**Hand-over after the visit: mecanum wheel warehouse platform**

The customer integrates warehouse systems. They want a flat-deck carrier on four mecanum wheels, and will add their own navigation software, racks and bins and sell the result as a complete system. Their aisles are too tight for steered trucks, so it must drive straight, sideways and diagonally, and turn on the spot. They expect to take 100 a year.

What they need:

- Payload 450 kg. Loads sit unevenly, so any one wheel may have to carry 200 kg.
- At most 1,500 mm long and 950 mm wide. Deck top no higher than 450 mm, with at least 850 x 380 mm of it clear.
- Empty mass under 150 kg.
- 1.8 m/s straight ahead. Laden, it must start from rest on a 5 degree dock ramp, driving straight up.
- Old concrete floors: with one wheel 30 mm high or low, all four must still carry. On the level, nothing but the wheels within 30 mm of the floor.
- If power fails at full speed, laden and going down that ramp, it stops within 2 m. A broken wire in the stop circuit must also stop it.
- Switched off, it can be pushed on the level, laden, with 200 N.
- Two hours' driving on a charge, recharged within 12 hours.
- Indoors, with dust and wet patches after cleaning.
- Electronics and batteries reachable without taking the chassis apart.

The customer has chosen the laser scanners, one for each end: 50 mm square, fixed by two M3 threads 40 mm apart. Each needs a clear view outward and to both sides. There must be an emergency stop button on board and a wireless gamepad for manual driving.

Price matters moderately. They are paying for a dependable machine, but not for a laboratory instrument.

We are a machining and sheet-metal shop and buy in our castings. We can pay for small moulds but not for large production dies, and a small crew assembles everything by hand.

The designer's answer:

**What the floor and the load ask**

I work at 585 kg laden: 450 kg of payload and 135 kg of platform. The empty mass is estimated at 125.5 kg, so this leaves 9.5 kg in hand. The 5 degree ramp then pulls back with 585 x 9.81 x sin 5° = 500 N. I allow 160 N for rolling, about 2.8% of the weight, which must be measured.

An even share is 146 kg a wheel, but the brief allows 200 kg, or 1.96 kN. With a shock factor of 1.75 at floor joints, one wheel sees 3.4 kN.

**Keeping four wheels on old concrete**

A mecanum platform steers by the forces of all four wheels, so a lifted wheel sends it off course. A rigid frame stands on three wheels as soon as one is 30 mm out. Four sprung wheels would follow the floor, but they need four guides, and the deck sinks and leans with its load.

I choose two drive modules under a ladder frame. The rear one is bolted solid through riser tubes. The front one rocks on a lengthwise pin, 3 degrees each way, until rubber buffers meet the rails. Over the 705 mm track that lets one wheel rise 705 x sin 3° = 37 mm.

The pin is 25 mm hardened shafting, in two bulkheads 279 mm apart. With 400 kg on the front axle, about two thirds goes to the rearward bulkhead: 3.92 x 0.67 x 1.75 = 4.6 kN. Peak drive in reverse, 1,575 N at the floor 302 mm below the pin, adds 1.7 kN. Bush and bulkhead centres are 23 mm apart, which bends the pin to about 93 MPa. Dowels keep its four bores in line.

**Twelve rollers on a 254 mm wheel**

The gearbox beside each wheel reaches 86 mm below the axle. A 200 mm wheel would leave it 14 mm above the floor; a 254 mm wheel leaves 41 mm.

Each wheel has twelve 45 degree rollers, 103 mm long. Each covers 18 degrees to either side of its middle and needs to cover 15, so one takes over before the last lets go. Ten rollers would leave almost no overlap.

The rollers are polyurethane on aluminium cores, running on PTFE-lined bushes. Ball bearings would roll more freely, but the slim roller ends have little room for them. The price is drag sideways, estimated at 350 N.

The wheel plates are 4 mm wear steel with bent tabs. The plate is hard as sold, so no quench follows to distort the bends. Six stainless sleeves sit 2 mm deep in both plates. They dowel the plates together and carry the bolt preload, under which the acetal spacer would creep.

**Where the reduction goes**

A 76 mm servo motor gives 1.9 N m rated at 4,000 rpm. A gearless wheel would need 44 N m, 23 times as much. A gearhead between motor and side plate does not fit either: two motors with brakes and encoders already take 360 of the 386 mm between the side plates.

So the gearbox goes outside the side plate, with the motor 80 mm above the axle. Two helical stages, 17:88 and 17:80, give 24.36:1.

- Torque: 1.9 x 24.36 x 0.96 = 44 N m at each wheel, 100 N m at peak.
- Pull: 4 x 44 / 0.127 = 1,386 N rated. The ramp and rolling need 660 N, and the rest gives 1.2 m/s².
- Speed: 4,000 / 24.36 = 164 rpm, or 2.2 m/s. Diagonally only two wheels drive, and the motors allow about 1.5 m/s.

**Carrying an overhung wheel**

The wheel's middle lies 75 mm outside its outer bearing, and the bearings are 46.5 mm apart. The outer one therefore takes 3.4 x 121.5 / 46.5 = 9 kN. Side thrust from the rollers, 100 N m at peak torque, adds 2 kN. A 6205 ball bearing has a static rating of about 7.8 kN. I use opposed roller bearings, NJ204 and NJ205; the outer one is rated at 27 kN. The shaft is 42CrMo4: 3.4 kN x 75 mm and the side thrust make 355 N m, or 230 MPa on 25 mm. A taper, key and nut hold the hub.

**Frame and deck**

The rails are 50 x 70 x 3 mm 6061 tube. Even with all 4,415 N at the middle of the 690 mm wheelbase, each rail sees 381 N m, or 29 MPa before the small holes are taken off. A welded frame would pull the pivot bores out of line, so this one is screwed and dowelled. Sleeves stop the cross screws from crushing the tubes.

The deck is 4 mm 5052 sheet with bent skirts, on rails, and on cross members with gaps of no more than 260 mm.

A loose load can slide off it when the brakes close, so a lashing eye of 4 mm wear steel hangs under each end of both rails, on two M6 screws. The hardest stop is sideways, with the motors at their peak of 4.3 N m. Gear losses help to brake, so each wheel gives 4.3 x 24.36 / 0.96 = 109 N m, and all four 4 x 109 / 0.127 = 3,433 N. Rolling and the rollers' bushes add 160 + 350 = 510 N. The load's share is 3,943 x 450 / 585 = 3,033 N, and with the frame leaning 3 degrees on a buffer it pulls with another 4,415 x sin 3° = 231 N. Two straps hold it each way. If one takes two thirds, at 45 degrees, its eye carries 3.1 kN. Even if all of that slants at 45 degrees along the rail, the worse screw presses on the rail's 3 mm wall with 4.6 kN, or 258 MPa, about two thirds of what makes it yield. An outward pull would lever on that thin wall, so the operating instructions have the straps run up or inward, never outward.

**Stopping, and being pushed**

Each motor has a spring-applied brake that slips at 2 N m. Four give 4 x 2 x 24.36 / 0.127 = 1,535 N at the floor. From 2.2 m/s the platform holds 1,416 J, so down the ramp, with no help counted from rolling drag, it stops in 1,416 / (1,535 - 500) = 1.4 m.

The stop button's two contacts hold two relays, each feeding its own stop line. If either line falls, the motors' gate drivers and the brake coils lose their supply. A sunk button at the rear opens the brakes from the bay's battery while it is held, so that a dead platform can be pushed.

**Power and leads**

Four 73 V, 5.2 Ah packs hang under the two modules and feed one drive board each. Each board drives one winding set of both motors on its axle, so either board alone can still slow both wheels. A fifth pack feeds computer, controller and scanners.

A bus cable runs from the bay to each module, with a slack loop at the rocker. Scanner and stop leads plug in under the deck's ends, so they need not be pulled through the frame.

**Making a hundred a year**

At 400 gearboxes a year, investment casting gives thin ribbed walls from a small wax mould. The two base housings are sand cast. Sheet parts, wheel plates, lashing eyes and deck brackets are laser cut, and bent where needed. Frame members are sawn or milled, shafts turned and ground. The roller tread, at 4,800 a year, gets a small mould. Stators, rotors, brakes, bearings, packs, computer and connectors are bought.

**Order of assembly and service**

The rollers are laid on the inner wheel plate, and the outer plate closes on them. The gear shafts are meshed in a nest and lowered into the warmed case together. Motors, side plates and gearboxes go on each base; then come boards, packs and covers. The ladder frame, with the lashing eyes already on its rails, goes on the rear module, the front module is offered up and the pin pushed through. Wheels and deck follow.

A hatch over each base's boards slides out lengthwise. The deck lifts off after ten screws and three plugs. The bay drops out on four screws once its six plugs are pulled. Packs bolt on from below.

**Check against the brief**

- Payload 450 kg, 200 kg on a wheel: met by calculation for rails (29 of 240 MPa), pin (93 of 340 MPa) and bearings (11 of 27 kN). The shaft's fatigue, at up to 230 MPa reversed each turn, has to be worked out. The roller tabs are estimated at 540 MPa at peak torque; their fatigue life and the castings' strength are to be tested.
- Size: met. 1,329 mm long; 814 mm wide over the wheel bolts, whose heads stand 4 mm past the plates; deck at 389 mm, with 967 x 424 mm clear and flat. Studs with lock nuts would stand out 22 mm and, turning, could catch an ankle or a trouser leg.
- Mass: met, estimated at 125.5 kg without the side bumpers and safety-rated scanners, which must keep within the 9.5 kg in hand.
- Speed and ramp start: met by calculation, 2.2 m/s and 1.2 m/s². Sideways, diagonally and turning: met, with 510 N of drag sideways against 1,386 N.
- Floor: met while the frame rocks freely. 37 mm of wheel rise; on the level, 41 mm under the gearboxes, up to 4 mm less as the treads give.
- Stop within 2 m: 1.4 m calculated, plus 0.3 m for each 0.1 s until the brakes close; to be tested, as is the broken-wire case. The rollers need a friction of 0.38; if wet patches give less, treads or speed must change.
- Pushing: about 160 N straight, to be tested. Sideways 510 N, missed: the customer must say whether that is needed, and then the rollers need freer bearings.
- Two hours' driving: 4 x 73 x 5.2 = 1,518 Wh against roughly 460 W (160 N x 1.8 m/s at 70% efficiency, and 52 W for the brake coils) gives about three hours straight on the level; to be tested. Wholly sideways, 510 N leaves 1.1 hours, a miss: the customer must give the share, or the packs must grow.
- Recharge: met by calculation, 26 Ah at 3 A in about 9 hours, with an 80 V charger that is not part of the platform.
- Dust and wet: gaskets and sealed sockets are fitted; to be tested.
- Access: met, but packs are changed with the platform on blocks.
- Scanners, stop button and gamepad: met, but the scanners report to the computer, not to the stop lines. ISO 3691-4 asks for safety-rated detection of people ahead, so such scanners must be added.
- People beside the load: missed. A full-width load hides what lies behind each scanner, including most of the space close beside the load. Moving sideways, diagonally or turning, the platform could strike someone there or run over a foot, so before release both sides must get pressure-sensitive bumpers outside the wheels, within the 950 mm width and wired into the stop lines. They have 68 mm a side, and how they are carried past the wheels, of which the front ones rock, has to be worked out. Sideways, diagonal and turning speeds must then be held to what the bumpers' give can stop, which has to be worked out and tested. The model lacks these bumpers.
- Price: not costed.

Two trade-offs remain. Sideways travel is weaker because of the plain bushes. A load far off centre toward the front leans the frame onto a buffer and lifts a rear wheel, which misses the floor need: the customer must say how far off centre loads sit, and the rocker must change if they reach that far.

design.py (build123d, millimetres) builds the pieces and their assembly, and ends with product, the parts list, where each made piece names the folder of its shop programs. Part 1 of 4:

FILE: design.py
"""Four-wheel mecanum warehouse platform: two drive modules under a ladder frame, the front one on a rocker."""
import functools
import math

from build123d import *

# ---- Main sizes: x along the deck (front at -x), y across, z up from the floor
WHEELBASE, TRACK, WHEEL_R = 690, 705, 127
HALF_W = 218                                    # outside of the side plates
RAIL_L, RAIL_OUT, DECK_Z, DECK_T, SKIRT_H = 1220, 215, 389, 4, 28
DECK_PLAY = 1                                   # all round: between skirts and rails, and to the end covers
DECK_L, DECK_HALF_W = RAIL_L - 2 * DECK_PLAY, RAIL_OUT + DECK_PLAY + DECK_T
PITCH = {3: 0.5, 4: 0.7, 5: 0.8, 6: 1.0, 8: 1.25, 10: 1.5}
CLEAR = {3: 3.4, 4: 4.5, 5: 5.5, 6: 6.6, 8: 9, 10: 11}
HEAD_BORE = {5: (10, 6), 8: (15, 9)}            # counterbores for cap screws: diameter, depth
LEAD_IN, SMALL_EDGE = 0.5, 0.3

# ---- Wheels: z along the axle, outward
ROLLERS, ROLLER_ANGLE, ROLLER_CIRCLE_R = 12, 45, 109
TREAD_L, TREAD_END_D = 103, 24.7
TREAD_D = 2 * (WHEEL_R - ROLLER_CIRCLE_R)
CORE_L, CORE_D, CORE_WALL, CORE_BORE, CORE_SEAT_L = TREAD_L, 20, 4.5, 12, 12
CORE_END_D, CORE_END_L, CORE_TAPER_L = 16, 14, 16                   # slim ends leave the tread 4 mm thick there
BUSH_L, BUSH_FLANGE_D, BUSH_FLANGE_T, BUSH_PLAY = 12, 16, 1, 0.06
THRUST_WASHER, ROLLER_FLOAT = (10.1, 16, 1), 0.5                    # DIN 988, hardened: a roller passes all its traction along its axis
AXLE_D, AXLE_BORE = 10, 5.1                     # the bolt fits axle and tabs closely, and so locates the roller
AXLE_L = CORE_L + 2 * (BUSH_FLANGE_T + THRUST_WASHER[2]) + ROLLER_FLOAT
ROLLER_BOLT_L, ROLLER_BOLT_THREAD = 125, 16
WHEEL_GAP, PLATE_T, PLATE_BEND_R, WHEEL_HOLE_D = 93, 4, 8, 96
TAB_ROOT, TAB_TIP, TAB_R, TAB_RELIEF = 66, 107, 6.5, 6           # the tabs stay 4 clear of the floor, for the treads to give
TAB_SHOULDER, TAB_NOTCH_R = (98, 16), 2
WHEEL_BOLTS, WHEEL_BOLT_R, SPACER_D = 6, 57, 134
SPACER_SLEEVE_D, SPACER_SLEEVE_BORE, SPACER_HOLE = 10, 7, 10.2
SLEEVE_SEAT = (10.1, 2)                         # in both plates, which the sleeves so dowel to each other: diameter, depth
WHEEL_W = TRACK / 2 - HALF_W                    # middle of the wheel, from the side plate's face
SLANT = math.radians(ROLLER_ANGLE)
AXLE_END = AXLE_L / 2 * math.cos(SLANT)
BEND_BACK = PLATE_BEND_R * math.tan(SLANT / 2)
TAB_BEND = 2 * AXLE_END - WHEEL_GAP / 2 - BEND_BACK                 # where the bend begins, beside the roller's radius
TAB_EYE = (WHEEL_GAP / 2 - AXLE_END) / math.sin(SLANT) - BEND_BACK  # from the end of the bend to the bolt

# ---- Gearbox: origin on the wheel axis in the side plate's face, y up, z outward
HELIX, BACKLASH = 15, 0.1
FIRST_STAGE = (1.0, 17, 88)                     # module, pinion teeth, gear teeth
SECOND_STAGE = (1.5, 17, 80)
MOTOR_RISE = 80


def pitch_r(module, teeth):
    return module * teeth / 2 / math.cos(math.radians(HELIX))


FIRST_CENTRES, SECOND_CENTRES = (pitch_r(m, a + b) for m, a, b in (FIRST_STAGE, SECOND_STAGE))
COUNTER_Y = (SECOND_CENTRES ** 2 - FIRST_CENTRES ** 2 + MOTOR_RISE ** 2) / (2 * MOTOR_RISE)
OUTPUT, COUNTER, INPUT = (0, 0), (math.sqrt(SECOND_CENTRES ** 2 - COUNTER_Y ** 2), COUNTER_Y), (0, MOTOR_RISE)
FIRST_RATIO, SECOND_RATIO = (b / a for _, a, b in (FIRST_STAGE, SECOND_STAGE))
FIRST_PINION, FIRST_GEAR, SECOND_PINION, OUTPUT_GEAR = (16, 30), (17, 29), (30, 50), (31, 50)   # faces of the teeth
BEARINGS = {"6001": (12, 28, 8), "6002": (15, 32, 9), "NJ204": (20, 47, 14), "NJ205": (25, 52, 15)}   # ISO 15
# The overhung wheel runs on opposed roller bearings: 9 kN at a floor joint, against a static rating of 27 kN
WHEEL_BEARINGS, SUPPORT_RING = ("NJ204", "NJ205"), (25.1, 36, 2)     # DIN 988 S, between output gear and outer bearing
INNER_SEAT, OUTER_SEAT, END_FLOAT = 6, 52, 0.2  # where the inner and the outer bearings begin
CASE_FLOOR, SPLIT, COVER_FLANGE, COVER_BOSS, BAND_TOP, DOME_TOP, NOSE_TOP = 5, 33, 37, 39, 56, 66, 75
# Each lip seal is pressed in from outside, past a lead-in and home on a shoulder
INPUT_SEAL, OUTPUT_SEAL, COUPLING_FLOOR = (12, 22, 5), (25, 40, 5), -1
SEAL_SINK, SEAL_SHOULDER, SEAL_LEAD_IN = 0.5, 1.5, (1, 30)          # below the mouth; width; length and angle
INPUT_SEAL_Z, OUTPUT_SEAL_Z = COUPLING_FLOOR + SEAL_SINK, NOSE_TOP - SEAL_SINK - OUTPUT_SEAL[2]
INPUT_PASSAGE, OUTPUT_PASSAGE = (seal[1] - 2 * SEAL_SHOULDER for seal in (INPUT_SEAL, OUTPUT_SEAL))
OUTPUT_LOBE_R, COUNTER_LOBE_R, INPUT_ROOM_R, CASE_WALL, BAND_R, BAND_WALL = 78, 53, 23, 4.5, 70, 4
TOWER = [(-36, 60), (-36, 90), (-17, 97), (-17, 115), (20, 115), (30, 100), (30, 60)]
SCREW_BOSS_R, LOBE_SCREW_R, TOWER_BOSS, DOME_R = 6, 80, (1.5, 109), 3


def polar(r, angle, about=(0, 0)):
    return about[0] + r * math.cos(math.radians(angle)), about[1] + r * math.sin(math.radians(angle))


COVER_SCREWS = [(-10, 109), (13, 109), (37, 110), (68, 108), (98, 82), (103, 47), (-30, 88), *(polar(LOBE_SCREW_R, a) for a in (136, 156, 195, 232, 270, 308, 346))]
COVER_DOWELS, COVER_DOWEL = [(-83, 6), (86, 15)], (5, 12)
CASE_RIBS = [polar(COUNTER_LOBE_R, a, COUNTER) for a in (87, 52)] + [polar(OUTPUT_LOBE_R, 128)]
CASE_FEET = [((-27, 105), 14), ((-72, 55), 14), ((110, 66), 24)]    # mounting bolts and the height of their seats
CASE_PADS = [((0.5, 88.5), 79, 57), ((-65.5, 51.5), 35, 33)]        # middle, width and height of the mounting flanges
CASE_EAR, CASE_PAD_R, CASE_GUSSET = ((104, 65), 19), 9, ((-77, 35), (-81, 56))      # root and width of the ear; corners of the flanges
NOSE_D, INPUT_COLLAR_D, INPUT_DOME_D, COUNTER_DOME_D = (66, 62), (50, 45), (40, 36), (45.5, 41)       # at foot and top
NOSE_RIBS, NOSE_RIB_R = (20, 140, 170, 200, 235, 270, 305, 340), 29
COVER_WEBS = [((19, 89), (66, 76), BAND_TOP + 1), ((65, 77), (65, 70), BAND_TOP)]
COVER_RIBS = [((23, 88), (24, 105)), ((45, 82), (48, 106)), ((64, 76), (74, 98)), ((-21, 79), (-34, 77)), *[(polar(20, a, COUNTER), polar(50, a, COUNTER)) for a in (5, -30)]]
FILL_PLUG, FILL_BOSS_R, FILL_BOSS_TOP, FILL_WASHER = (79, 79), 8, 44, (8.2, 12, 1)      # sealing washer to DIN 7603
SPIGOT_D, SPIGOT_L, COUPLING_ROOM_D, SLIP = 40, 5, 33, 0.03
CASE_SEATS = [(OUTPUT, "NJ204", 40), (COUNTER, "6002", 26), (INPUT, "6001", INPUT_PASSAGE)]     # place, bearing, relief under it
COVER_SEATS = [(OUTPUT, "NJ205", 40), (COUNTER, "6002", 26), (INPUT, "6001", 22)]
RIB_T, CASE_RIB_R, BLEND_R, FOOT_R, BOSS_WALL, SEAT_RELIEF = 3, 3.5, 2, 1.5, 4, 1

# Shafts: (diameter, from, to), or (diameter, from, to, diameter at the end) for a taper
PRESS, K5 = 0.02, 0.01                          # over size under gears and roller bearings, and under ball bearings and coupling hubs
INPUT_SHAFT = [(12 + K5, -13, 14), (15, 14, FIRST_PINION[0]), (2 * pitch_r(*FIRST_STAGE[:2]) + 2 * FIRST_STAGE[0], *FIRST_PINION), (15, FIRST_PINION[1], OUTER_SEAT), (12 + K5, OUTER_SEAT, 60)]
COUNTERSHAFT = [(15 + K5, INNER_SEAT, 15), (18 + PRESS, 15, SECOND_PINION[0]), (2 * pitch_r(*SECOND_STAGE[:2]) + 2 * SECOND_STAGE[0], *SECOND_PINION), (20, SECOND_PINION[1], OUTER_SEAT), (15 + K5, OUTER_SEAT, 61)]
TAPER_FROM, TAPER_TO, TAPER_D, TAPER = 77, 111, 25 + PRESS, 0.1     # 1:10
WHEEL_THREAD, THREAD_FROM, THREAD_TO = (16, 1.5), 114, 137
GEAR_SEAT_END = OUTPUT_GEAR[1] - 0.5            # short of the gear's face, on which the support ring bears
OUTPUT_SHAFT = [(20 + PRESS, INNER_SEAT, 20), (31, 20, 26), (34, 26, OUTPUT_GEAR[0]), (28 + PRESS, OUTPUT_GEAR[0], GEAR_SEAT_END), (TAPER_D, GEAR_SEAT_END, TAPER_FROM),
                (TAPER_D, TAPER_FROM, TAPER_TO, TAPER_D - TAPER * (TAPER_TO - TAPER_FROM)), (13.6, TAPER_TO, THREAD_FROM), (WHEEL_THREAD[0], THREAD_FROM, THREAD_TO)]
FIRST_GEAR_BORE, FIRST_GEAR_HUB_D, OUTPUT_GEAR_BORE = 18, 28, 28
FIRST_GEAR_HOLES, OUTPUT_GEAR_HOLES = (6, 28, 16), (6, 38, 25)      # count, radius, diameter
# Keys, DIN 6885 A: width, height, length, radius of the keyway's floor, middle along the shaft
INPUT_KEY, MOTOR_KEY, BRAKE_KEY = (4, 4, 8, 3.5, -7.5), (4, 4, 8, 3.5, 6.5), (3, 3, 10, 3.2, 133)
FIRST_GEAR_KEY, OUTPUT_GEAR_KEY, HUB_KEY = (6, 6, 12, 5.5, 23), (8, 7, 16, 10, 40), (6, 6, 22, 8, 95)
KEY_ROOM = 0.3
HUB_D, HUB_PILOT_L, HUB_END = 45, 6, 112
HUB_FACE = WHEEL_W - WHEEL_GAP / 2 - PLATE_T

# ---- Motor: z from the side plate's inner face, inward
MOTOR_D, MOTOR_L, STATOR_D, STATOR_BORE, STACK, END_TURNS, GLUE = 88, 114, 76, 44, (36, 96), (70, 47, 9), 0.04
MOTOR_BEARING_Z, BELL_SPIGOT_L, BELL_T, BELL_HOLE_D = 15, 4, 14, 22
MOTOR_BORE = [(COUPLING_ROOM_D, -SPIGOT_L, 13), (26, 13, MOTOR_BEARING_Z), (32, MOTOR_BEARING_Z, 24), (72, 24, STACK[0]), (STATOR_D + GLUE, STACK[0], MOTOR_L)]
ROTOR_D, ROTOR_BORE = 43, 20
MOTOR_SHAFT = [(12 + K5, 1, 13), (15 + K5, 13, 24), (19, 24, 32), (24, 32, STACK[0]), (ROTOR_BORE - GLUE, STACK[0], 98), (16, 98, 110), (12 + K5, 110, 125), (10 + K5, 125, 141), (8 - GLUE, 141, 175)]
MOTOR_SCREWS = [polar(32, a) for a in range(0, 360, 90)]
BELL_SCREWS = [polar(41, a) for a in range(45, 360, 90)]
LEAD_ANGLES, LEAD_R, LEAD_SLOT_W = (65, 115), 32.5, 8               # open slots in the end bell take the two leads out past the brake
MOTOR_O_RING, O_RING_GROOVE = (85, 2), (85.8, 1.5, 4.2)             # it seals the motor in the base's opening; the groove's floor, from, to
KEY_WAY_IN = (4, 45, 7)                         # cross hole to the coupling's set screw: diameter, angle, z
BRAKE_D, BRAKE_L, BRAKE_HUB_D, BRAKE_HUB_Z = 75, 36, 20, (-3, 11)
BRAKE_SCREWS, BRAKE_SEAT = [polar(33, a) for a in (90, 210, 330)], 32
ENCODER_D, ENCODER_BORE, ENCODER_L, ENCODER_EAR_T, ENCODER_SCREWS = 36, 8, 16, 2, [(-23, 0), (23, 0)]
COUPLING_D, COUPLING_BORE, COUPLING_HUB_L, COUPLING_GAP, COUPLING_Z = 30, 12, 11, 13, -2      # jaw coupling, size 14

# ---- Drive module: x from its middle, z from the floor
SIDE_L, SIDE_T, SIDE_Z0, SIDE_Z1 = 420, 25, 165, 265
SIDE_IN, SIDE_MID = HALF_W - SIDE_T, HALF_W - SIDE_T / 2
MOTOR_Z = WHEEL_R + MOTOR_RISE
BASE_BOLTS = [(-111, 232), (74, 232), (-44, 175), (44, 175)]
BASE_DOWELS, BASE_DOWEL = [(-92, 229), (88, 229)], (6, 32)
SIDE_RECESSES, SIDE_RECESS_DEPTH = [((-60, 211), 36)], 20
SIDE_POCKETS, SIDE_POCKET = [(-156, 205), (156, 205)], (58, 60, 9, 19)     # width, height, corner, depth
SIDE_TOP_SCREWS, SIDE_END_SCREWS = (-150, -50, 50, 150), (187, 245)
BASE_HALF_L, BASE_WALL, BASE_END_WALL, BASE_CORNER_R, BASE_BLEND_R, DRAFT = 204, 5, 6, 8, 3, 1.5
RIM_Z, CAST_RIM_Z, WING_Z, TROUGH_Z, TROUGH_HALF_L, MOTOR_HOLE_D = 258, 260.5, 222, 153, 55, 89
BASE_COVER_SCREWS = [(x, y) for x in (-196, -66, 66, 196) for y in (-184, 184)]
COVER_POST_D, BATTERY_BOSS_D, BOARD_BOSS_D, UPPER_BOLT_BOSS, LOWER_BOLT_BOSS = (15, 13), (15, 14), (9, 8.4), (36, 26), (16, 26)
BASE_COVER_T, BASE_COVER_R, GASKET_T, GASKET_W, SQUEEZE = 2, 2, 2, 6, 0.4
BASE_COVER_Z = RIM_Z + GASKET_T - SQUEEZE + BASE_COVER_T
# A hatch in each cover opens over both boards and all their plugs; it lies between the risers or cradle plates, and slides out lengthwise
HATCH, HATCH_OPENING, HATCH_T = (406, 268, 10), (368, 236, 12), 3   # length, width, corner
HATCH_SCREWS = [(x, y) for x in (-135, -50, 50, 135) for y in (-126, 126)] + [(x, y) for x in (-192, 192) for y in (-60, 60)]
HATCH_Z = BASE_COVER_Z + GASKET_T - SQUEEZE
WING_X, BUS_ENTRY = 130, (160, -150)            # middle of battery and board; socket in the cover
BATTERY = (146, 360, 64)                        # 73 V, 5.2 Ah pack
BATTERY_SCREWS = [(x, y) for x in (-56, 56) for y in (-146, 158)]   # uneven, so that a pack bolts on one way round only
BATTERY_SEAT, BATTERY_PLUG, BATTERY_PLUG_D, BATTERY_PLUG_H, BATTERY_WELL = 5, (0, 140), 20, 4, (14, 16)     # the well round the contacts: diameter, depth
BATTERY_GRIP, BATTERY_LATCH = (-45, 35, -30, 12), (36, 66, -53, -18)                    # from, to, height, thickness; from, to, bottom, top
# The fixed socket that a pack plugs into as it is bolted on
SOCKET_FLANGE, SOCKET_NOSE, SOCKET_BACK, SOCKET_SCREWS = (44, 18, 3), (13.6, 20), (14, 11), [(-17, 0), (17, 0)]
# Its two poles are sleeves that end 5 inside the nose, out of a finger's reach; the pins stand in the pack's well
SOCKET_POLES, CONTACT_D, CONTACT_Z, CONTACT_DEPTH, CONTACT_ENTRY_D = [(0, -3), (0, 3)], 4, (-15, 15), 10, 3.4
BATTERY_PIN_D, BATTERY_PIN_L = 3, 14
BATTERY_BOSS_Z, BATTERY_SEAL, SEAL_GROOVE = 241, (24, 36, 3), 2     # the foam ring round the plug: bore, outside, thickness
BATTERY_THREAD, BOARD_THREAD = 13, 6            # depths
DRIVE_BOARD, DRIVE_BOARD_Z, BOARD_T, BOARD_CORNER_R, BOARD_HOLE_D = (110, 220), 233, 1.6, 3, 3.2
DRIVE_BOARD_SCREWS = [(x, y) for x in (-49, 49) for y in (-104, 104)] + [(x, y) for x in (-49, 49) for y in (-58, 58)]
HEAT_PADS, HEAT_PAD, HEAT_PAD_Z = [(-12, -68), (-12, 68)], (26, 52, 1.5), DRIVE_BOARD_Z - 1.2       # under the bridges, squeezed 20%
# Keyed sockets on the drive board
PHASE_SOCKETS, ENCODER_SOCKETS, LINK_SOCKET, BUS_SOCKET = [(-55, -40), (-55, 40)], [(-55, -23), (-55, 23)], (-55, 0), (48, 6)
PACK_SOCKET, ENABLE_SOCKET, BRAKE_SOCKET = (30, 110), (-28, 103), (-48, -82)

# ---- Ladder frame
RAIL_W, RAIL_H, RAIL_WALL, RAIL_R = 50, 70, 3, 4
RAIL_Z1 = DECK_Z - DECK_T
RAIL_Z0, RAIL_IN = RAIL_Z1 - RAIL_H, RAIL_OUT - RAIL_W
RAIL_SCREW_Z, BULKHEAD_X, CORNER_X, SPARE_X, SPARE_D = (325, 372), (-531, -252), 578, 5, 5
DECK_SCREW_X, DECK_SCREW_Y, DECK_HOLE_D, NOTCH_W = (176, 278, 431, 533), 180, 16, 14
SLEEVE_D, SLEEVE_BORE, DECK_SCREW_Z = 15, 9, DECK_Z - 8
RAIL_SLEEVE_D, RAIL_SLEEVE_BORE, RAIL_SLEEVE_HOLE = 12, 7, 12.2
RISER_W, RISER_WALL, RISER_R, KEY_HOLE_D, RIVET_NUT = 50, 4, 4, 14, {6: (9, 14), 8: (11, 16)}     # wall, holes and nuts
CHANNEL_X, CHANNEL_W, CHANNEL_H, CHANNEL_T, CHANNEL_SCREWS = (10, 330), 60, 50, 3, [(-13, 368), (13, 368)]     # bearers under the deck
BEARER_W, BEARER_H, END_COVER_T, END_COVER_SCREWS, END_COVER_SCREW_Z = 50, 20, 2, (-145, -50, 50, 145), 375
BEARER_DOWELS = [(566, 375), (596, 375)]        # they hold the end bearers while the deck is off
LASHING_X, LASHING_EYE, LASHING_HOLE, LASHING_SCREW_X = 580, (42, 265, 338), (284, 20), (-13, 13)     # eye: width, bottom, top; hole: height, diameter
CORNER_COLLAR, COLLAR_HOLE = (6.4, 10, 6), 11   # a corner screw bears through it on the rail, and does not draw the skirt in
# The deck's leads plug into a bracket under each end bearer, where a hand reaches them from below
LEAD_BRACKET_X, LEAD_BRACKET_Y, LEAD_BRACKET, LEAD_BRACKET_T = 575, -45, (56, 28, 42), 2     # width, foot, leg
LEAD_BRACKET_SCREWS, LEAD_SOCKETS = [(-8, -62), (8, -62)], [(-14, 338), (14, 338)]
RELEASE_BUTTON = (-120, 340)                    # y and z in the rear cover
BULKHEAD_T, PIVOT_Z, PIVOT_D, PIVOT_LOBE_R, BULKHEAD_WINDOW = 20, 302, 25, 24, (88, 352, 90, 40, 12)   # window: y, z, width, height, corner
SILL_Z = BULKHEAD_WINDOW[1] - BULKHEAD_WINDOW[3] / 2
PIVOT_BUSH_D, PIVOT_FLANGE_D, PIVOT_FLANGE_T, THRUST_PLAY = 32, 42, 4.8, 0.2
PIVOT_SLIP, PIVOT_PLAY = 0.04, 0.1              # in the bulkheads; in the bushes, of which pressing them in takes 0.04
# Dowels keep the pin's four bores in line: diameter, length, and how deep they are pressed in
BULKHEAD_DOWEL, BULKHEAD_DOWEL_Z, BEAM_DOWEL, BEAM_DOWEL_Y, DOWEL_SLIP = (6, 16, 11), (338, 359), (6, 20, 10), (-162.5, 162.5), 0.02
DOWEL_SLOT_L = 7                                # in a rail, the second dowel of each pair sits in a slot that points at the first
CRADLE_X, CRADLE_T, CRADLE_W = sum(BULKHEAD_X) / 2, 10, 80          # one plate on each side
CRADLE_L = BULKHEAD_X[1] - BULKHEAD_X[0] - BULKHEAD_T - 2 * (PIVOT_FLANGE_T + THRUST_PLAY)
CRADLE_Z = SIDE_Z1 + CRADLE_T
BEAM_T, BEAM_HALF_L, BEAM_END_H, BEAM_SHOULDER, BEAM_CROWN, BEAM_SCREWS = 20, 190, 20, 135, (26, 330), (-175, -150, 150, 175)
BEAM_X = CRADLE_L / 2 - BEAM_T / 2
BUFFER_X, BUFFER_Y, BUFFER_D, BUFFER_H, ROCK = -315, 190, 30, 29.5, 3

# ---- Electronics bay
BAY_X0, BAY_X1, BAY_HALF_W, BAY_Z0, BAY_Z1, BAY_T, BAY_R, BAY_LIP = -127, 129, 192, 166, 272, 3, 3, 26
BAY_EAR = (176, 258, 217)                       # bottom, top, reach
BAY_FLOOR = BAY_Z0 + BAY_T
BAY_SEAM = 0.6                                  # between end walls and side walls
LID_T, LID_R, LID_X0, LID_X1, LID_HALF_W, LID_APRON, LID_GASKET_W = 2, 2, -131, 133, 186, 14, 8
LID_Z = BAY_Z1 + GASKET_T - SQUEEZE + LID_T
LID_SCREWS = [(x, y) for x in (-105, 0, 105) for y in (-176, 176)]
LID_BUS_SOCKETS, LID_SCANNER_SOCKETS, LID_STOP_SOCKET, LID_RELEASE_SOCKET = [(-85, 70), (85, 70)], [(-85, -70), (85, -70)], (85, -25), (85, 20)
BUS_SOCKET_D, SIGNAL_SOCKET_D, PANEL_SOCKET_H, PANEL_SOCKET_DEPTH = 16, 12, 12, 12
GLAND_HOLE, GLAND_H = 12.2, 22                  # for an M12 x 1.5 cable gland
CLIP, CLIP_BORE, CLIP_RISE, RAIL_CLIPS = (19, 19, 2), 11, 8, [(400, 329), (200, 329)]
GROMMET = (20, 16, 25, 21.4, 3)                 # panel hole, bore that passes an M12 plug, rim, barb, height of each
CONVERTER_SCREWS, EARTH_STUDS, RADIO_SCREWS = [(x, z) for x in (-114, -14) for z in (178, 214)], [(-87, 224), (13, 224)], [(36, 213), (66, 213)]
CONVERTER_DEPTH, RECEIVER_DEPTH = 40, 18
COUNTERSINK_D = 6.8                             # for ISO 10642 M3
ANTENNAS, ANTENNA_OUT, ANTENNA_L = [((86, 207), 37), ((116, 207), 29)], 28, 106    # place in the wall, lean
PANEL_PARTS, PANEL_D = [(-30, 228), (30, 228)], 16                  # main switch, charge socket
PANEL_O_RING, PANEL_GROOVE = (16, 1.5), (19.8, 1.2)                 # under their bezels: the groove's diameter and depth
COMPUTER_AT, COMPUTER, COMPUTER_SCREWS = (20, -70), (150, 110, 42), [(x, y) for x in (-82, 82) for y in (-40, 40)]
CONTROL_AT, CONTROL_BOARD, CONTROL_SCREWS = (0, 65), (200, 90), [(x, y) for x in (-94, 0, 94) for y in (-39, 39)]
# Sockets on the controller board, each of another family or size
PACK_PLUG, SEATED_PLUG, SWITCH_PLUG, CHARGE_PLUG, STOP_PLUG, RELEASE_PLUG = (-11, 37), (11, 37), (-42, 37), (42, 37), (85, 27), (74, -33)
CONVERTER_PLUGS, COMPUTER_PLUGS, BUS_PLUGS = [(-76, -35), (-50, -35)], [(11, -35), (45, -35)], [(-88, 0), (88, 0)]
STANDOFF_L, STANDOFF_HOLE, CLINCH_HOLE = 10, {3: 4.2, 4: 7.1}, {4: 5.4, 5: 6.4}

# ---- On the deck
BRACKET_T = 8
BRACKET_Z = DECK_Z + BRACKET_T
FRONT_BRACKET = (-661, -645, -527, 45)          # nose, where the nose begins, tail, half width
FRONT_BRACKET_SCREWS, FRONT_CABLE_HOLE, FRONT_SCANNER_X = [(-573, -36), (-573, 36)], ((-556, 0), 44), -623
REAR_BRACKET = (668, 652, 440, 41)
REAR_FLARE = (511, 547, 57)                     # the wide part ends, the narrow one begins, half width
REAR_BRACKET_SCREWS, REAR_CABLE_HOLES, REAR_SCANNER_X = [(586, -31), (586, 31)], [((477, 0), 26), ((546, 0), 26)], 608
REAR_BRACKET_BUTTONS = [(603, -31), (603, 31)]
SCANNER_W, SCANNER_SCREWS = 50, [(15, -20), (15, 20)]               # two M3 at 40 centres
SCANNER_CASE_SCREWS, SCANNER_FLANGE_T = [(x, y) for x in (-20.5, 20.5) for y in (-20.5, 20.5)], 3
FRONT_OUTLET, REAR_OUTLET = (10, 22, 9, 16, 11), (0, 24, 5, 14, 9)  # cable boot and socket: y, z, length, width, height
FRONT_BODY_H, FRONT_WINDOW_H, REAR_BODY_H, REAR_WINDOW_H = 36, 29, 40, 36
STOP_X, STOP_PILLARS, PILLAR_H = 477, [(x, y) for x in (-29, 29) for y in (-50, 50)], 20
STOP_BOX, STOP_FLANGE, STOP_LID = (76, 86, 68), (70, 112, 3), (86, 94, 11)
STOP_LID_SCREWS, STOP_TRAVEL = [(x, y) for x in (-30, 30) for y in (-35, 35)], 4
GAMEPAD_AT, GAMEPAD_TURN, GAMEPAD_H = (208, 89), 122, 42

UP, DOWN = (Align.CENTER, Align.CENTER, Align.MIN), (Align.CENTER, Align.CENTER, Align.MAX)
FROM_BELOW = Rot(180, 0, 0)


# ---- Features
def at(points, z=0):
    return Locations(*[(x, y, z) for x, y in points])


def post(d, z0, z1, top_d=None, mode=Mode.ADD):
    """A round or tapered post at each current place."""
    with Locations((0, 0, z0)):
        if top_d:
            Cone(d / 2, top_d / 2, z1 - z0, align=UP, mode=mode)
        else:
            Cylinder(d / 2, z1 - z0, align=UP, mode=mode)


def boss(d, floor, top, blend, top_d=None):
    """A cast post on the face z = floor at each current place, with a fillet round its foot."""
    foot = (d / 2, floor)
    with BuildPart() as part:
        with BuildSketch(Plane.XZ) as section:
            Polygon((0, floor - 1), (d / 2 + blend + 0.2, floor - 1), (d / 2 + blend + 0.2, floor), foot, ((top_d or d) / 2, top), (0, top), align=None)
            fillet(section.vertices().sort_by_distance((*foot, 0))[0], blend)
        revolve(axis=Axis.Z)
    add(part.part)


def hole(d, depth):
    """A hole down from each current place."""
    Cylinder(d / 2, depth, align=DOWN, mode=Mode.SUBTRACT)


def tap_drill(size):
    return round(size - PITCH[size] + 0.01, 1)


def tapped(size, depth):
    """A blind thread down from each current place, drilled three pitches deeper."""
    hole(size, depth)
    hole(tap_drill(size), depth + 3 * PITCH[size])


def reamed(d, depth):
    """A blind dowel hole down from each current place; the drill's point stays at its foot."""
    hole(d, depth)
    with Locations((0, 0, -depth)):
        Cone(0, d / 2, 0.3 * d, align=DOWN, mode=Mode.SUBTRACT)


def housing_bore(number):
    """The output shaft's bearings are tight in case and cover, which are warmed to take them; the others slide in."""
    return BEARINGS[number][1] - (PRESS if number in WHEEL_BEARINGS else 0)


def seat(d, depth, edge=LEAD_IN):
    """A bore with a lead-in, down from each current place."""
    hole(d, depth)
    Cone(d / 2, d / 2 + edge, edge, align=DOWN, mode=Mode.SUBTRACT)


def seal_seat(seal):
    """A lip seal's bore with its lead-in, and the shaft's way through its shoulder, down from each current place."""
    (_, d, width), (length, angle) = seal, SEAL_LEAD_IN
    hole(d, width + SEAL_SINK)
    hole(d - 2 * SEAL_SHOULDER, 2 * width)
    Cone(d / 2, d / 2 + length * math.tan(math.radians(angle)), length, align=DOWN, mode=Mode.SUBTRACT)


def contour(steps, inside=False, edge=LEAD_IN):
    """(radius, z) along a stepped shaft or bore; its ends and leading shoulders are chamfered."""
    points, way = [], 1 if inside else -1
    for k, (d, z0, z1, *end) in enumerate(steps):
        r0, r1 = d / 2, (end[0] if end else d) / 2
        before = steps[k - 1][3 if len(steps[k - 1]) > 3 else 0] / 2 if k else None
        after = steps[k + 1][0] / 2 if k + 1 < len(steps) else None
        points += [(r0 + way * edge, z0), (r0, z0 + edge)] if before is None or way * (before - r0) > 1.9 * edge else [(r0, z0)]
        points += [(r1, z1 - edge), (r1 + way * edge, z1)] if after is None or way * (after - r1) > 1.9 * edge else [(r1, z1)]
    return [p for k, p in enumerate(points) if not k or math.dist(p, points[k - 1]) > 1e-6]


def turned(outside, inside=None, edge=LEAD_IN):
    """Revolves a stepped outside and bore about z."""
    outer = contour(outside, edge=edge)
    inner = contour(inside, True, edge) if inside else [(0, outer[0][1]), (0, outer[-1][1])]
    with BuildSketch(Plane.XZ) as section:
        Polygon(*outer, *inner[::-1], align=None)
    revolve(section.sketch, Axis.Z)


def keyseat(key):
    """A closed keyway in a shaft, on its +x side."""
    width, height, length, floor, middle = key
    with BuildSketch(Plane.YZ.offset(floor)) as slot:
        with Locations((0, middle)):
            SlotOverall(length, width, rotation=90)
    extrude(slot.sketch, height, mode=Mode.SUBTRACT)


def keyway_reach(key):
    return key[3] + key[1] + KEY_ROOM


def keyway(key, z0, z1):
    """A broached keyway through a hub, on its +x side."""
    with Locations((0, 0, z0)):
        Box(keyway_reach(key), key[0], z1 - z0, align=(Align.MIN, Align.CENTER, Align.MIN), mode=Mode.SUBTRACT)


def twist(module, teeth, length):
    return math.degrees(length * math.tan(math.radians(HELIX)) / pitch_r(module, teeth))


def helical_teeth(module, teeth, faces, hand):
    """An involute gear of 20 degrees; half way along, a tooth stands on +x."""
    r = pitch_r(module, teeth)
    pressure = math.atan(math.tan(math.radians(20)) / math.cos(math.radians(HELIX)))
    base, tip, root = r * math.cos(pressure), r + module, r - 1.25 * module
    involute = lambda a: math.tan(a) - a
    half = lambda q: math.degrees(math.pi / 2 / teeth - BACKLASH / 2 / r + involute(pressure) - involute(math.acos(min(base / q, 1))))
    flank = [(q, half(q)) for q in (r - 0.8 * module, r - 0.4 * module, r, r + 0.5 * module, tip)]
    flank.insert(0, (root, half(root) + math.degrees(0.09 * module / root)))
    turn, step = hand * twist(module, teeth, faces[1] - faces[0]), 360 / teeth
    with BuildSketch() as section:
        with BuildLine():
            for k in range(teeth):
                a = k * step - turn / 2
                rising, falling = [polar(q, a - h) for q, h in flank], [polar(q, a + h) for q, h in flank[::-1]]
                Spline(*rising)
                ThreePointArc(rising[-1], polar(tip, a), falling[0])
                Spline(*falling)
                ThreePointArc(falling[-1], polar(root, a + step / 2), polar(root, a + step - flank[0][1]))
        make_face()
    return Pos(0, 0, faces[0]) * Solid.extrude_linear_with_rotation(section.face(), (0, 0, 0), (0, 0, faces[1] - faces[0]), turn)


def rib(a, b, foot, high, low):
    """A rib from a to b that stands on z = foot and falls from high to low."""
    length = math.dist(a, b)
    way = Vector(b[0] - a[0], b[1] - a[1], 0).normalized()
    with BuildSketch(Plane((*a, 0), x_dir=way, z_dir=way.cross(Vector(0, 0, 1)))) as side:
        Polygon((0, foot), (length, foot), (length, low), (0, high), align=None)
    extrude(side.sketch, RIB_T / 2, both=True)


def hood(plane, x0, x1, top, bottom, thickness, radius, half_length):
    """Sheet with both edges bent down, drawn in plane and run out both ways."""
    with BuildSketch(plane) as section:
        with Locations(((x0 + x1) / 2, bottom)):
            RectangleRounded(x1 - x0, 2 * (top - bottom), radius + thickness)
            RectangleRounded(x1 - x0 - 2 * thickness, 2 * (top - bottom - thickness), radius, mode=Mode.SUBTRACT)
            Rectangle(x1 - x0, top - bottom, align=(Align.CENTER, Align.MAX), mode=Mode.SUBTRACT)
    extrude(section.sketch, half_length, both=True)


def near_wall(y):
    """Plane of a wall that faces the viewer, y before the middle: x along the deck, y up."""
    return Plane.XZ.offset(y)


def far_wall(y):
    return Plane((0, y, 0), x_dir=(-1, 0, 0), z_dir=(0, 1, 0))


def on(plane, points):
    return Locations(*[plane.location * Pos(x, y) for x, y in points])


# ---- Wheels
def star_tooth():
    """Corners of one tooth of a wheel plate, without its tab."""
    return [(TAB_TIP, TAB_BEND), (TAB_ROOT - TAB_RELIEF, TAB_BEND), (TAB_ROOT - TAB_RELIEF, TAB_BEND + 6)]


def plate_star():
    with BuildSketch() as star:
        Polygon(*[tuple(Vector(p).rotate(Axis.Z, k * 360 / ROLLERS))[:2] for k in range(ROLLERS) for p in star_tooth()], align=None)
        with PolarLocations(0, ROLLERS):
            with Locations((TAB_ROOT - TAB_RELIEF / 2, TAB_BEND)):
                Circle(TAB_RELIEF / 2, mode=Mode.SUBTRACT)
        Circle(WHEEL_HOLE_D / 2, mode=Mode.SUBTRACT)
        with PolarLocations(WHEEL_BOLT_R, WHEEL_BOLTS):
            Circle(CLEAR[6] / 2, mode=Mode.SUBTRACT)
    return star.sketch


def plate_tab():
    """The flat of a tab, from the end of its bend; a round notch leads from the tooth's tip into the eye."""
    eye = (ROLLER_CIRCLE_R, TAB_EYE)
    way = math.degrees(math.atan2(eye[1] - TAB_SHOULDER[1], eye[0] - TAB_SHOULDER[0]) + math.asin(TAB_R / math.dist(eye, TAB_SHOULDER)))
    with BuildSketch() as tab:
        Polygon((TAB_ROOT, 0), (TAB_TIP, 0), (TAB_TIP, TAB_EYE / 2), eye, polar(TAB_R, way + 90, eye), TAB_SHOULDER, align=None)
        with Locations(eye):
            Circle(TAB_R)
        fillet(tab.vertices().sort_by_distance((TAB_TIP, TAB_EYE - TAB_R, 0))[0], TAB_NOTCH_R)
        fillet(tab.vertices().sort_by_distance((*TAB_SHOULDER, 0))[0], 2 * TAB_R)
    return tab.sketch


TAB_HOLE = Pos(ROLLER_CIRCLE_R, 0, -WHEEL_GAP / 2) * Rot(-ROLLER_ANGLE, 0, 0) * Pos(0, 0, AXLE_L / 2 + PLATE_T)


@functools.cache
def make_wheel_plate_right():
    hinge = Axis((0, TAB_BEND, -PLATE_BEND_R), (-1, 0, 0))
    with BuildPart() as tab:
        with BuildSketch(Plane.XZ.offset(-TAB_BEND)):
            with Locations((TAB_ROOT, 0)):
                Rectangle(TAB_TIP - TAB_ROOT, PLATE_T, align=Align.MIN)
        revolve(axis=hinge, revolution_arc=ROLLER_ANGLE)
        extrude((Pos(0, TAB_BEND) * plate_tab()).rotate(hinge, ROLLER_ANGLE), PLATE_T, dir=(0, math.sin(SLANT), math.cos(SLANT)))
        with Locations(TAB_HOLE):
            CounterSinkHole(AXLE_BORE / 2, AXLE_BORE / 2 + SMALL_EDGE, PLATE_T, 90)
    with BuildPart() as plate:
        extrude(plate_star(), PLATE_T, dir=(0, 0, 1))
        with PolarLocations(0, ROLLERS):
            add(tab.part)
        with PolarLocations(WHEEL_BOLT_R, WHEEL_BOLTS):
            with Locations(FROM_BELOW):
                seat(*SLEEVE_SEAT, SMALL_EDGE)
    return plate.part


def make_wheel_plate_left():
    with BuildPart() as plate:
        add(make_wheel_plate_right())
        mirror(about=Plane.XZ, mode=Mode.REPLACE)
    return plate.part


SPACER = [(SPACER_D, -WHEEL_GAP / 2, WHEEL_GAP / 2)], [(WHEEL_HOLE_D, -WHEEL_GAP / 2, WHEEL_GAP / 2)]
SPACER_SLEEVE_END = WHEEL_GAP / 2 + SLEEVE_SEAT[1]
SPACER_SLEEVE = [(SPACER_SLEEVE_D, -SPACER_SLEEVE_END, SPACER_SLEEVE_END)], [(SPACER_SLEEVE_BORE, -SPACER_SLEEVE_END, SPACER_SLEEVE_END)]
HUB = ([(SPACER_D, TAPER_FROM, HUB_FACE), (WHEEL_HOLE_D - 0.2, HUB_FACE, HUB_FACE + HUB_PILOT_L), (HUB_D, HUB_FACE + HUB_PILOT_L, HUB_END)],
       [(TAPER_D, TAPER_FROM, HUB_END, TAPER_D - TAPER * (HUB_END - TAPER_FROM))])
CORE_SEAT, CORE_NECK = CORE_L / 2 - CORE_SEAT_L, CORE_L / 2 - CORE_END_L
CORE_BELLY = CORE_NECK - CORE_TAPER_L
CORE = ([(CORE_END_D, -CORE_L / 2, -CORE_NECK), (CORE_END_D, -CORE_NECK, -CORE_BELLY, CORE_D), (CORE_D, -CORE_BELLY, CORE_BELLY), (CORE_D, CORE_BELLY, CORE_NECK, CORE_END_D), (CORE_END_D, CORE_NECK, CORE_L / 2)],
        [(CORE_BORE, -CORE_L / 2, -CORE_SEAT), (CORE_D - 2 * CORE_WALL, -CORE_SEAT, CORE_SEAT), (CORE_BORE, CORE_SEAT, CORE_L / 2)])
AXLE = [(AXLE_D, -AXLE_L / 2, AXLE_L / 2)], [(AXLE_BORE, -AXLE_L / 2, AXLE_L / 2)]


def make_wheel_spacer():
    with BuildPart() as spacer:
        turned(*SPACER)
        with PolarLocations(WHEEL_BOLT_R, WHEEL_BOLTS):
            Hole(SPACER_HOLE / 2)
    return spacer.part


def make_spacer_sleeve():
    """It dowels the two plates together, and takes a wheel bolt's preload, under which the plastic would creep."""
    with BuildPart() as sleeve:
        turned(*SPACER_SLEEVE, SMALL_EDGE)
    return sleeve.part


def make_wheel_hub():
    with BuildPart() as hub:
        turned(*HUB)
        keyway(HUB_KEY, TAPER_FROM, HUB_END)
        with PolarLocations(WHEEL_BOLT_R, WHEEL_BOLTS):
            post(6, TAPER_FROM, HUB_FACE, mode=Mode.SUBTRACT)
    return hub.part


def make_roller_tread():
    """The barrel's arc keeps the wheel's outline round."""
    with BuildPart() as tread:
        with BuildSketch(Plane.XZ):
            with BuildLine():
                crown = ThreePointArc((TREAD_END_D / 2, -TREAD_L / 2), (TREAD_D / 2, 0), (TREAD_END_D / 2, TREAD_L / 2))
                half = [(CORE_END_D / 2, TREAD_L / 2), (CORE_END_D / 2, CORE_NECK), (CORE_D / 2, CORE_BELLY)]
                Polyline(crown @ 1, *half, *[(r, -z) for r, z in half[::-1]], crown @ 0)
            make_face()
        revolve(axis=Axis.Z)
    return tread.part


def make_roller_core():
    """Its belly keys the tread against thrust, and the knurls on both ends against turning."""
    with BuildPart() as core:
        turned(*CORE, SMALL_EDGE)
    return core.part


def make_roller_axle():
    with BuildPart() as axle:
        turned(*AXLE, SMALL_EDGE)
    return axle.part


def make_roller_bush():
    with BuildPart() as bush:
        post(BUSH_FLANGE_D, 0, BUSH_FLANGE_T)
        post(CORE_BORE, BUSH_FLANGE_T - BUSH_L, 0)
        Hole((AXLE_D + BUSH_PLAY) / 2)
    return bush.part


# ---- Gearbox
def case_outline(ribs=()):
    """The split face of case and cover; the screws' bosses and the ribs blend into the wall."""
    with BuildSketch() as outline:
        Polygon(*TOWER[::-1], align=None)
        fillet(outline.vertices(), 4)
        Circle(OUTPUT_LOBE_R)
        with Locations(COUNTER):
            Circle(COUNTER_LOBE_R)
        with Locations(*COVER_SCREWS, *COVER_DOWELS):
            Circle(SCREW_BOSS_R + 0.3)
        for place in ribs:
            with Locations(place):
                Circle(CASE_RIB_R)
        offset(amount=BLEND_R)
        offset(amount=-BLEND_R)
    return outline.sketch


def case_room():
    with BuildSketch() as room:
        Circle(OUTPUT_LOBE_R - CASE_WALL)
        with Locations(COUNTER):
            Circle(COUNTER_LOBE_R - CASE_WALL)
        with Locations(INPUT):
            Circle(INPUT_ROOM_R)
        fillet(room.vertices(), BLEND_R)
    return room.sketch


def cover_room():
    with BuildPart() as room:
        post(2 * (BAND_R - BAND_WALL), SPLIT - 2, OUTER_SEAT)
        for place, number, _ in COVER_SEATS[1:]:
            with Locations(place):
                post(BEARINGS[number][1] + 4, SPLIT - 2, OUTER_SEAT)
    return room.part


def gear_case_casting(stock=0):
    """The case before its bores are cut; stock lies on its back and on the split."""
    with BuildPart() as case:
        extrude(Pos(0, 0, -stock) * case_outline(CASE_RIBS), SPLIT + 2 * stock)
        with BuildSketch(Plane.XY.offset(-stock)):
            for middle, width, height in CASE_PADS:
                with Locations(middle):
                    RectangleRounded(width, height, CASE_PAD_R)
        extrude(amount=CASE_FEET[0][1] + stock)
        ear, ear_top = CASE_FEET[2]
        with BuildSketch(Plane.XY.offset(-stock)):
            SlotCenterPoint(CASE_EAR[0], ear, CASE_EAR[1])
        extrude(amount=ear_top + stock)
        rib(*CASE_GUSSET, CASE_FEET[1][1] - 1, SPLIT - 2, CASE_FEET[1][1])
        room = extrude(Pos(0, 0, CASE_FLOOR) * case_room(), SPLIT, mode=Mode.PRIVATE)
        add(room.fillet(BLEND_R, room.edges().group_by(Axis.Z)[0]), mode=Mode.SUBTRACT)
        for place, number, _ in CASE_SEATS:
            _, outside, width = BEARINGS[number]
            with Locations(place):
                boss(outside + 2 * BOSS_WALL, CASE_FLOOR, INNER_SEAT + width + stock, FOOT_R)
        with Locations(INPUT):
            post(SPIGOT_D - SLIP + 2 * stock, -SPIGOT_L - stock, 1)
    return case.part


def make_gear_case():
    with BuildPart() as case:
        add(gear_case_casting())
        for place, number, relief in CASE_SEATS:
            width = BEARINGS[number][2]
            with at([place], INNER_SEAT + width):
                seat(housing_bore(number), width)
                hole(relief, width + SEAT_RELIEF)
        with Locations(INPUT):
            post(COUPLING_ROOM_D, -SPIGOT_L, COUPLING_FLOOR, mode=Mode.SUBTRACT)
        with Locations(Pos(*INPUT, COUPLING_FLOOR) * FROM_BELOW):
            seal_seat(INPUT_SEAL)
        with at(COVER_SCREWS, SPLIT):
            tapped(4, 12)
        with at(COVER_DOWELS, SPLIT):
            hole(COVER_DOWEL[0], COVER_DOWEL[1] - 3)
        for place, top in CASE_FEET:
            with at([place], top):
                hole(CLEAR[8], top)
    return case.part


def gear_cover_casting(stock=0):
    """The cover before its bores are cut; stock lies on the split."""
    with BuildPart() as cover:
        extrude(Pos(0, 0, SPLIT - stock) * case_outline(), COVER_FLANGE - SPLIT + stock)
        with Locations(*COVER_SCREWS, *COVER_DOWELS):
            post(2 * SCREW_BOSS_R - 1, SPLIT + 1, COVER_BOSS)
        with Locations(TOWER_BOSS):
            post(SCREW_BOSS_R, SPLIT + 1, COVER_BOSS)
        with Locations(FILL_PLUG):
            boss(2 * FILL_BOSS_R, COVER_FLANGE, FILL_BOSS_TOP, FOOT_R)
        boss(2 * BAND_R, COVER_FLANGE, BAND_TOP, FOOT_R)
        chamfer(cover.edges().group_by(Axis.Z)[-1], 2)
        boss(NOSE_D[0], BAND_TOP, NOSE_TOP, FOOT_R, NOSE_D[1])
        with Locations(INPUT):
            post(INPUT_COLLAR_D[0], SPLIT + 1, BAND_TOP + 2, INPUT_COLLAR_D[1])
            post(INPUT_DOME_D[0], BAND_TOP + 1, DOME_TOP, INPUT_DOME_D[1])
        with Locations(COUNTER):
            boss(COUNTER_DOME_D[0], COVER_FLANGE, DOME_TOP, FOOT_R, COUNTER_DOME_D[1])
        fillet(cover.edges().filter_by_position(Axis.Z, DOME_TOP, DOME_TOP), DOME_R)
        for a in NOSE_RIBS:
            rib(polar(NOSE_RIB_R, a), polar(BAND_R - 4, a), BAND_TOP - 1, NOSE_TOP - 4, BAND_TOP + 0.5)
        for a, b, top in COVER_WEBS:
            rib(a, b, SPLIT + 1, top, top)
        for a, b in COVER_RIBS:
            rib(a, b, SPLIT + 1, BAND_TOP - 1, COVER_FLANGE + 0.5)
        add(cover_room(), mode=Mode.SUBTRACT)
    return cover.part


def make_gear_cover():
    with BuildPart() as cover:
        add(gear_cover_casting())
        for place, number, relief in COVER_SEATS:
            width = BEARINGS[number][2]
            with Locations(Pos(*place, OUTER_SEAT) * FROM_BELOW):
                seat(housing_bore(number), width + END_FLOAT)
                hole(relief, width + SEAT_RELIEF)
        with at([OUTPUT], NOSE_TOP):
            seal_seat(OUTPUT_SEAL)
        with at(COVER_SCREWS, COVER_BOSS):
            hole(CLEAR[4], COVER_BOSS - SPLIT)
        with at(COVER_DOWELS, COVER_BOSS):
            hole(COVER_DOWEL[0] + 0.02, COVER_BOSS - SPLIT)
        with at([FILL_PLUG], FILL_BOSS_TOP):
            hole(8, FILL_BOSS_TOP - SPLIT)
    return cover.part


def pinion_shaft(steps, stage, faces, hand, key):
    """A shaft with its pinion cut on it."""
    with BuildPart() as shaft:
        turned([*steps[:2], (steps[1][0] - 1, *faces), *steps[3:]], edge=SMALL_EDGE)
        keyseat(key)
        add(helical_teeth(*stage[:2], faces, hand))
    return shaft.part


def make_input_shaft():
    return pinion_shaft(INPUT_SHAFT, FIRST_STAGE, FIRST_PINION, -1, INPUT_KEY)


def make_countershaft():
    """Its pinion has the first gear's hand, so that their thrusts oppose."""
    return pinion_shaft(COUNTERSHAFT, SECOND_STAGE, SECOND_PINION, 1, FIRST_GEAR_KEY)


def make_first_gear():
    count, radius, d = FIRST_GEAR_HOLES
    with BuildPart() as gear:
        add(helical_teeth(FIRST_STAGE[0], FIRST_STAGE[2], FIRST_GEAR, 1))
        post(FIRST_GEAR_HUB_D, FIRST_GEAR[1], SECOND_PINION[0])
        with Locations((0, 0, SECOND_PINION[0]), Pos(0, 0, FIRST_GEAR[0]) * FROM_BELOW):
            seat(FIRST_GEAR_BORE, SECOND_PINION[0] - FIRST_GEAR[0])
        keyway(FIRST_GEAR_KEY, FIRST_GEAR[0], SECOND_PINION[0])
        with PolarLocations(radius, count, 180 / count):
            post(d, *FIRST_GEAR, mode=Mode.SUBTRACT)
    return gear.part

def make_output_gear():
    count, radius, d = OUTPUT_GEAR_HOLES
    with BuildPart() as gear:
        add(helical_teeth(SECOND_STAGE[0], SECOND_STAGE[2], OUTPUT_GEAR, -1))
        with Locations((0, 0, OUTPUT_GEAR[1]), Pos(0, 0, OUTPUT_GEAR[0]) * FROM_BELOW):
            seat(OUTPUT_GEAR_BORE, OUTPUT_GEAR[1] - OUTPUT_GEAR[0])
        keyway(OUTPUT_GEAR_KEY, *OUTPUT_GEAR)
        with PolarLocations(radius, count, 180 / count):
            post(d, *OUTPUT_GEAR, mode=Mode.SUBTRACT)
    return gear.part


def make_output_shaft():
    with BuildPart() as shaft:
        turned(OUTPUT_SHAFT)
        keyseat(OUTPUT_GEAR_KEY)
        keyseat(HUB_KEY)
    return shaft.part


def make_key(key):
    width, height, length, floor, middle = key
    with BuildPart() as part:
        with BuildSketch(Plane.YZ.offset(floor)):
            with Locations((0, middle)):
                SlotOverall(length, width, rotation=90)
        extrude(amount=height)
    return part.part


def make_ring(bore, outside, width, edge=SMALL_EDGE):
    """A bearing ring, seal or washer."""
    with BuildPart() as ring:
        if edge:
            turned([(outside, 0, width)], [(bore, 0, width)], edge)
        else:
            post(outside, 0, width)
            Hole(bore / 2)
    return ring.part


def make_bearing(number):
    bore, outside, width = BEARINGS[number]
    parting = bore + (0.45 if number in WHEEL_BEARINGS else 0.32) * (outside - bore)
    return make_ring(bore, parting, width), make_ring(parting + 0.5, outside, width)


def coupling_sectors(count, start):
    with BuildSketch() as sectors:
        with PolarLocations(0, count, start):
            Polygon((0, 0), polar(COUPLING_D, -22.5), polar(COUPLING_D, 22.5), align=None)
        Circle(COUPLING_D / 2, mode=Mode.INTERSECT)
        Circle(7, mode=Mode.SUBTRACT)
    return sectors.sketch


def make_coupling_hub(start):
    """A keyed hub; its jaws point to -z."""
    with BuildPart() as hub:
        post(COUPLING_D, -COUPLING_HUB_L, 0)
        Hole(COUPLING_BORE / 2)
        keyway(INPUT_KEY, -COUPLING_HUB_L, 0)
        extrude(Pos(0, 0, -COUPLING_HUB_L) * coupling_sectors(2, start), -(COUPLING_GAP - 1))
    return hub.part


def make_coupling_spider():
    with BuildPart() as spider:
        extrude(coupling_sectors(4, 45), (COUPLING_GAP - 2) / 2, both=True)
        Cylinder(7, COUPLING_GAP - 2)
    return spider.part


# ---- Motor
MOTOR_OUTSIDE = [(SPIGOT_D - SLIP, -SPIGOT_L, 0), (MOTOR_D, 0, MOTOR_L)]
BELL_FACE, BELL_END = MOTOR_L - BELL_SPIGOT_L, MOTOR_L + BELL_T
BELL_SHOULDER = BELL_FACE + BEARINGS["6001"][2] + END_FLOAT
BELL = [(STATOR_D, BELL_FACE, MOTOR_L), (MOTOR_D, MOTOR_L, BELL_END)], [(BEARINGS["6001"][1], BELL_FACE, BELL_SHOULDER), (BELL_HOLE_D, BELL_SHOULDER, BELL_END)]


def make_motor_housing():
    with BuildPart() as housing:
        turned(MOTOR_OUTSIDE, MOTOR_BORE)
        with Locations((0, 0, O_RING_GROOVE[1])):
            add(make_ring(O_RING_GROOVE[0], MOTOR_D + 2, O_RING_GROOVE[2] - O_RING_GROOVE[1], 0), mode=Mode.SUBTRACT)
        with Locations(Rot(0, 0, KEY_WAY_IN[1]) * Pos(MOTOR_D / 2, 0, KEY_WAY_IN[2]) * Rot(0, 90, 0)):
            hole(KEY_WAY_IN[0], MOTOR_D / 2)
        with Locations(*[Pos(x, y, 0) * FROM_BELOW for x, y in MOTOR_SCREWS]):
            tapped(5, 13)
        with at(BELL_SCREWS, MOTOR_L):
            tapped(3, 9)
    return housing.part


def make_motor_end_bell():
    with BuildPart() as bell:
        turned(*BELL)
        with at(BELL_SCREWS, BELL_END):
            hole(CLEAR[3], BELL_T)
        with BuildSketch(Plane.XY.offset(BELL_FACE)):
            for a in LEAD_ANGLES:
                SlotCenterPoint(polar(MOTOR_D / 2, a), polar(LEAD_R, a), LEAD_SLOT_W)
        extrude(amount=BELL_END - BELL_FACE, mode=Mode.SUBTRACT)
        with at(BRAKE_SCREWS, BELL_END):
            tapped(4, 10)
    return bell.part


def make_motor_shaft():
    with BuildPart() as shaft:
        turned(MOTOR_SHAFT, edge=SMALL_EDGE)
        keyseat(MOTOR_KEY)
        keyseat(BRAKE_KEY)
    return shaft.part


def make_stator():
    outside, bore, length = END_TURNS
    with BuildPart() as stator:
        turned([(outside, STACK[0] - length, STACK[0]), (STATOR_D, *STACK), (outside, STACK[1], STACK[1] + length)],
               [(bore, STACK[0] - length, STACK[0]), (STATOR_BORE, *STACK), (bore, STACK[1], STACK[1] + length)])
    return stator.part


def make_rotor():
    with BuildPart() as rotor:
        turned([(ROTOR_D, *STACK)], [(ROTOR_BORE, *STACK)])
    return rotor.part


def make_brake():
    """Springs close it and its coil opens it; flange, armature and magnet stand from z = 0, and the encoder screws onto its back."""
    with BuildPart() as brake:
        turned([(BRAKE_D, 0, 4), (BRAKE_D - 1, 4, 14), (BRAKE_D, 14, BRAKE_L)], [(BRAKE_HUB_D + 1, 0, BRAKE_L)], SMALL_EDGE)
        with at(BRAKE_SCREWS, BRAKE_L):
            hole(CLEAR[4], BRAKE_L)
            hole(10, BRAKE_L - BRAKE_SEAT)
        with at(ENCODER_SCREWS, BRAKE_L):
            hole(3, 8)
    return brake.part


def make_brake_hub():
    with BuildPart() as hub:
        turned([(BRAKE_HUB_D, *BRAKE_HUB_Z)], [(10, *BRAKE_HUB_Z)], SMALL_EDGE)
        keyway(BRAKE_KEY, *BRAKE_HUB_Z)
    return hub.part


def make_o_ring(bore, cord):
    with BuildPart() as ring:
        Torus((bore + cord) / 2, cord / 2)
    return ring.part


def make_encoder():
    with BuildPart() as encoder:
        post(ENCODER_D, 0, ENCODER_L)
        with BuildSketch():
            SlotCenterToCenter(2 * ENCODER_SCREWS[1][0], 9)
        extrude(amount=ENCODER_EAR_T)
        with Locations((0, ENCODER_D / 2, ENCODER_L - 5)):
            Box(14, 6, 8)
        post(ENCODER_D - 6, 0, ENCODER_L - 3, mode=Mode.SUBTRACT)
        with at(ENCODER_SCREWS, ENCODER_EAR_T):
            hole(CLEAR[3], ENCODER_EAR_T)
    return encoder.part


def make_encoder_disc():
    with BuildPart() as disc:
        post(14, 2, 11)
        post(ENCODER_D - 7, 9, 11)
        Hole(ENCODER_BORE / 2)
    return disc.part


# ---- Drive module
def side_gearbox_holes():
    """Places in the side plate's face: the motor's axis, its screws, and the gearbox's bolts."""
    return (0, MOTOR_Z), [(x, MOTOR_Z + y) for x, y in MOTOR_SCREWS], [(x, WHEEL_R + y) for (x, y), _ in CASE_FEET]


def make_side_plate():
    """x along the deck, y up from the floor, z = 0 in its outer face."""
    axis, motor_screws, gearbox_bolts = side_gearbox_holes()
    width, height, corner, depth = SIDE_POCKET
    with BuildPart() as plate:
        with Locations((0, (SIDE_Z0 + SIDE_Z1) / 2)):
            Box(SIDE_L, SIDE_Z1 - SIDE_Z0, SIDE_T, align=DOWN)
        with Locations(axis, Pos(*axis, -SIDE_T) * FROM_BELOW):
            seat(SPIGOT_D, SIDE_T)
        for size, places in ((5, motor_screws), (8, BASE_BOLTS)):
            with at(places):
                hole(CLEAR[size], SIDE_T)
                hole(*HEAD_BORE[size])
        with at(gearbox_bolts):
            hole(8, SIDE_T)
        with at(BASE_DOWELS):
            hole(BASE_DOWEL[0] + 0.02, SIDE_T)
        for place, d in SIDE_RECESSES:
            with at([place]):
                hole(d, SIDE_RECESS_DEPTH)
        with BuildSketch(Plane.XY.offset(-SIDE_T)):
            with Locations(*SIDE_POCKETS):
                RectangleRounded(width, height, corner)
        extrude(amount=depth, mode=Mode.SUBTRACT)
        with Locations(*[Pos(x, SIDE_Z1, -SIDE_T / 2) * Rot(-90, 0, 0) for x in SIDE_TOP_SCREWS]):
            tapped(8, 18)
        with Locations(*[Pos(s * SIDE_L / 2, z, -SIDE_T / 2) * Rot(0, s * 90, 0) for s in (-1, 1) for z in SIDE_END_SCREWS]):
            tapped(8, 16)
    return plate.part


def wings(points):
    """Places given about the middle of a wing, on both wings of a base."""
    return [(s * (WING_X + x), s * y) for s in (1, -1) for x, y in points]


def moved_by(points, place):
    return [(x + place[0], y + place[1]) for x, y in points]


BOARD_BOSSES = DRIVE_BOARD_SCREWS + moved_by(SOCKET_SCREWS, BATTERY_PLUG)
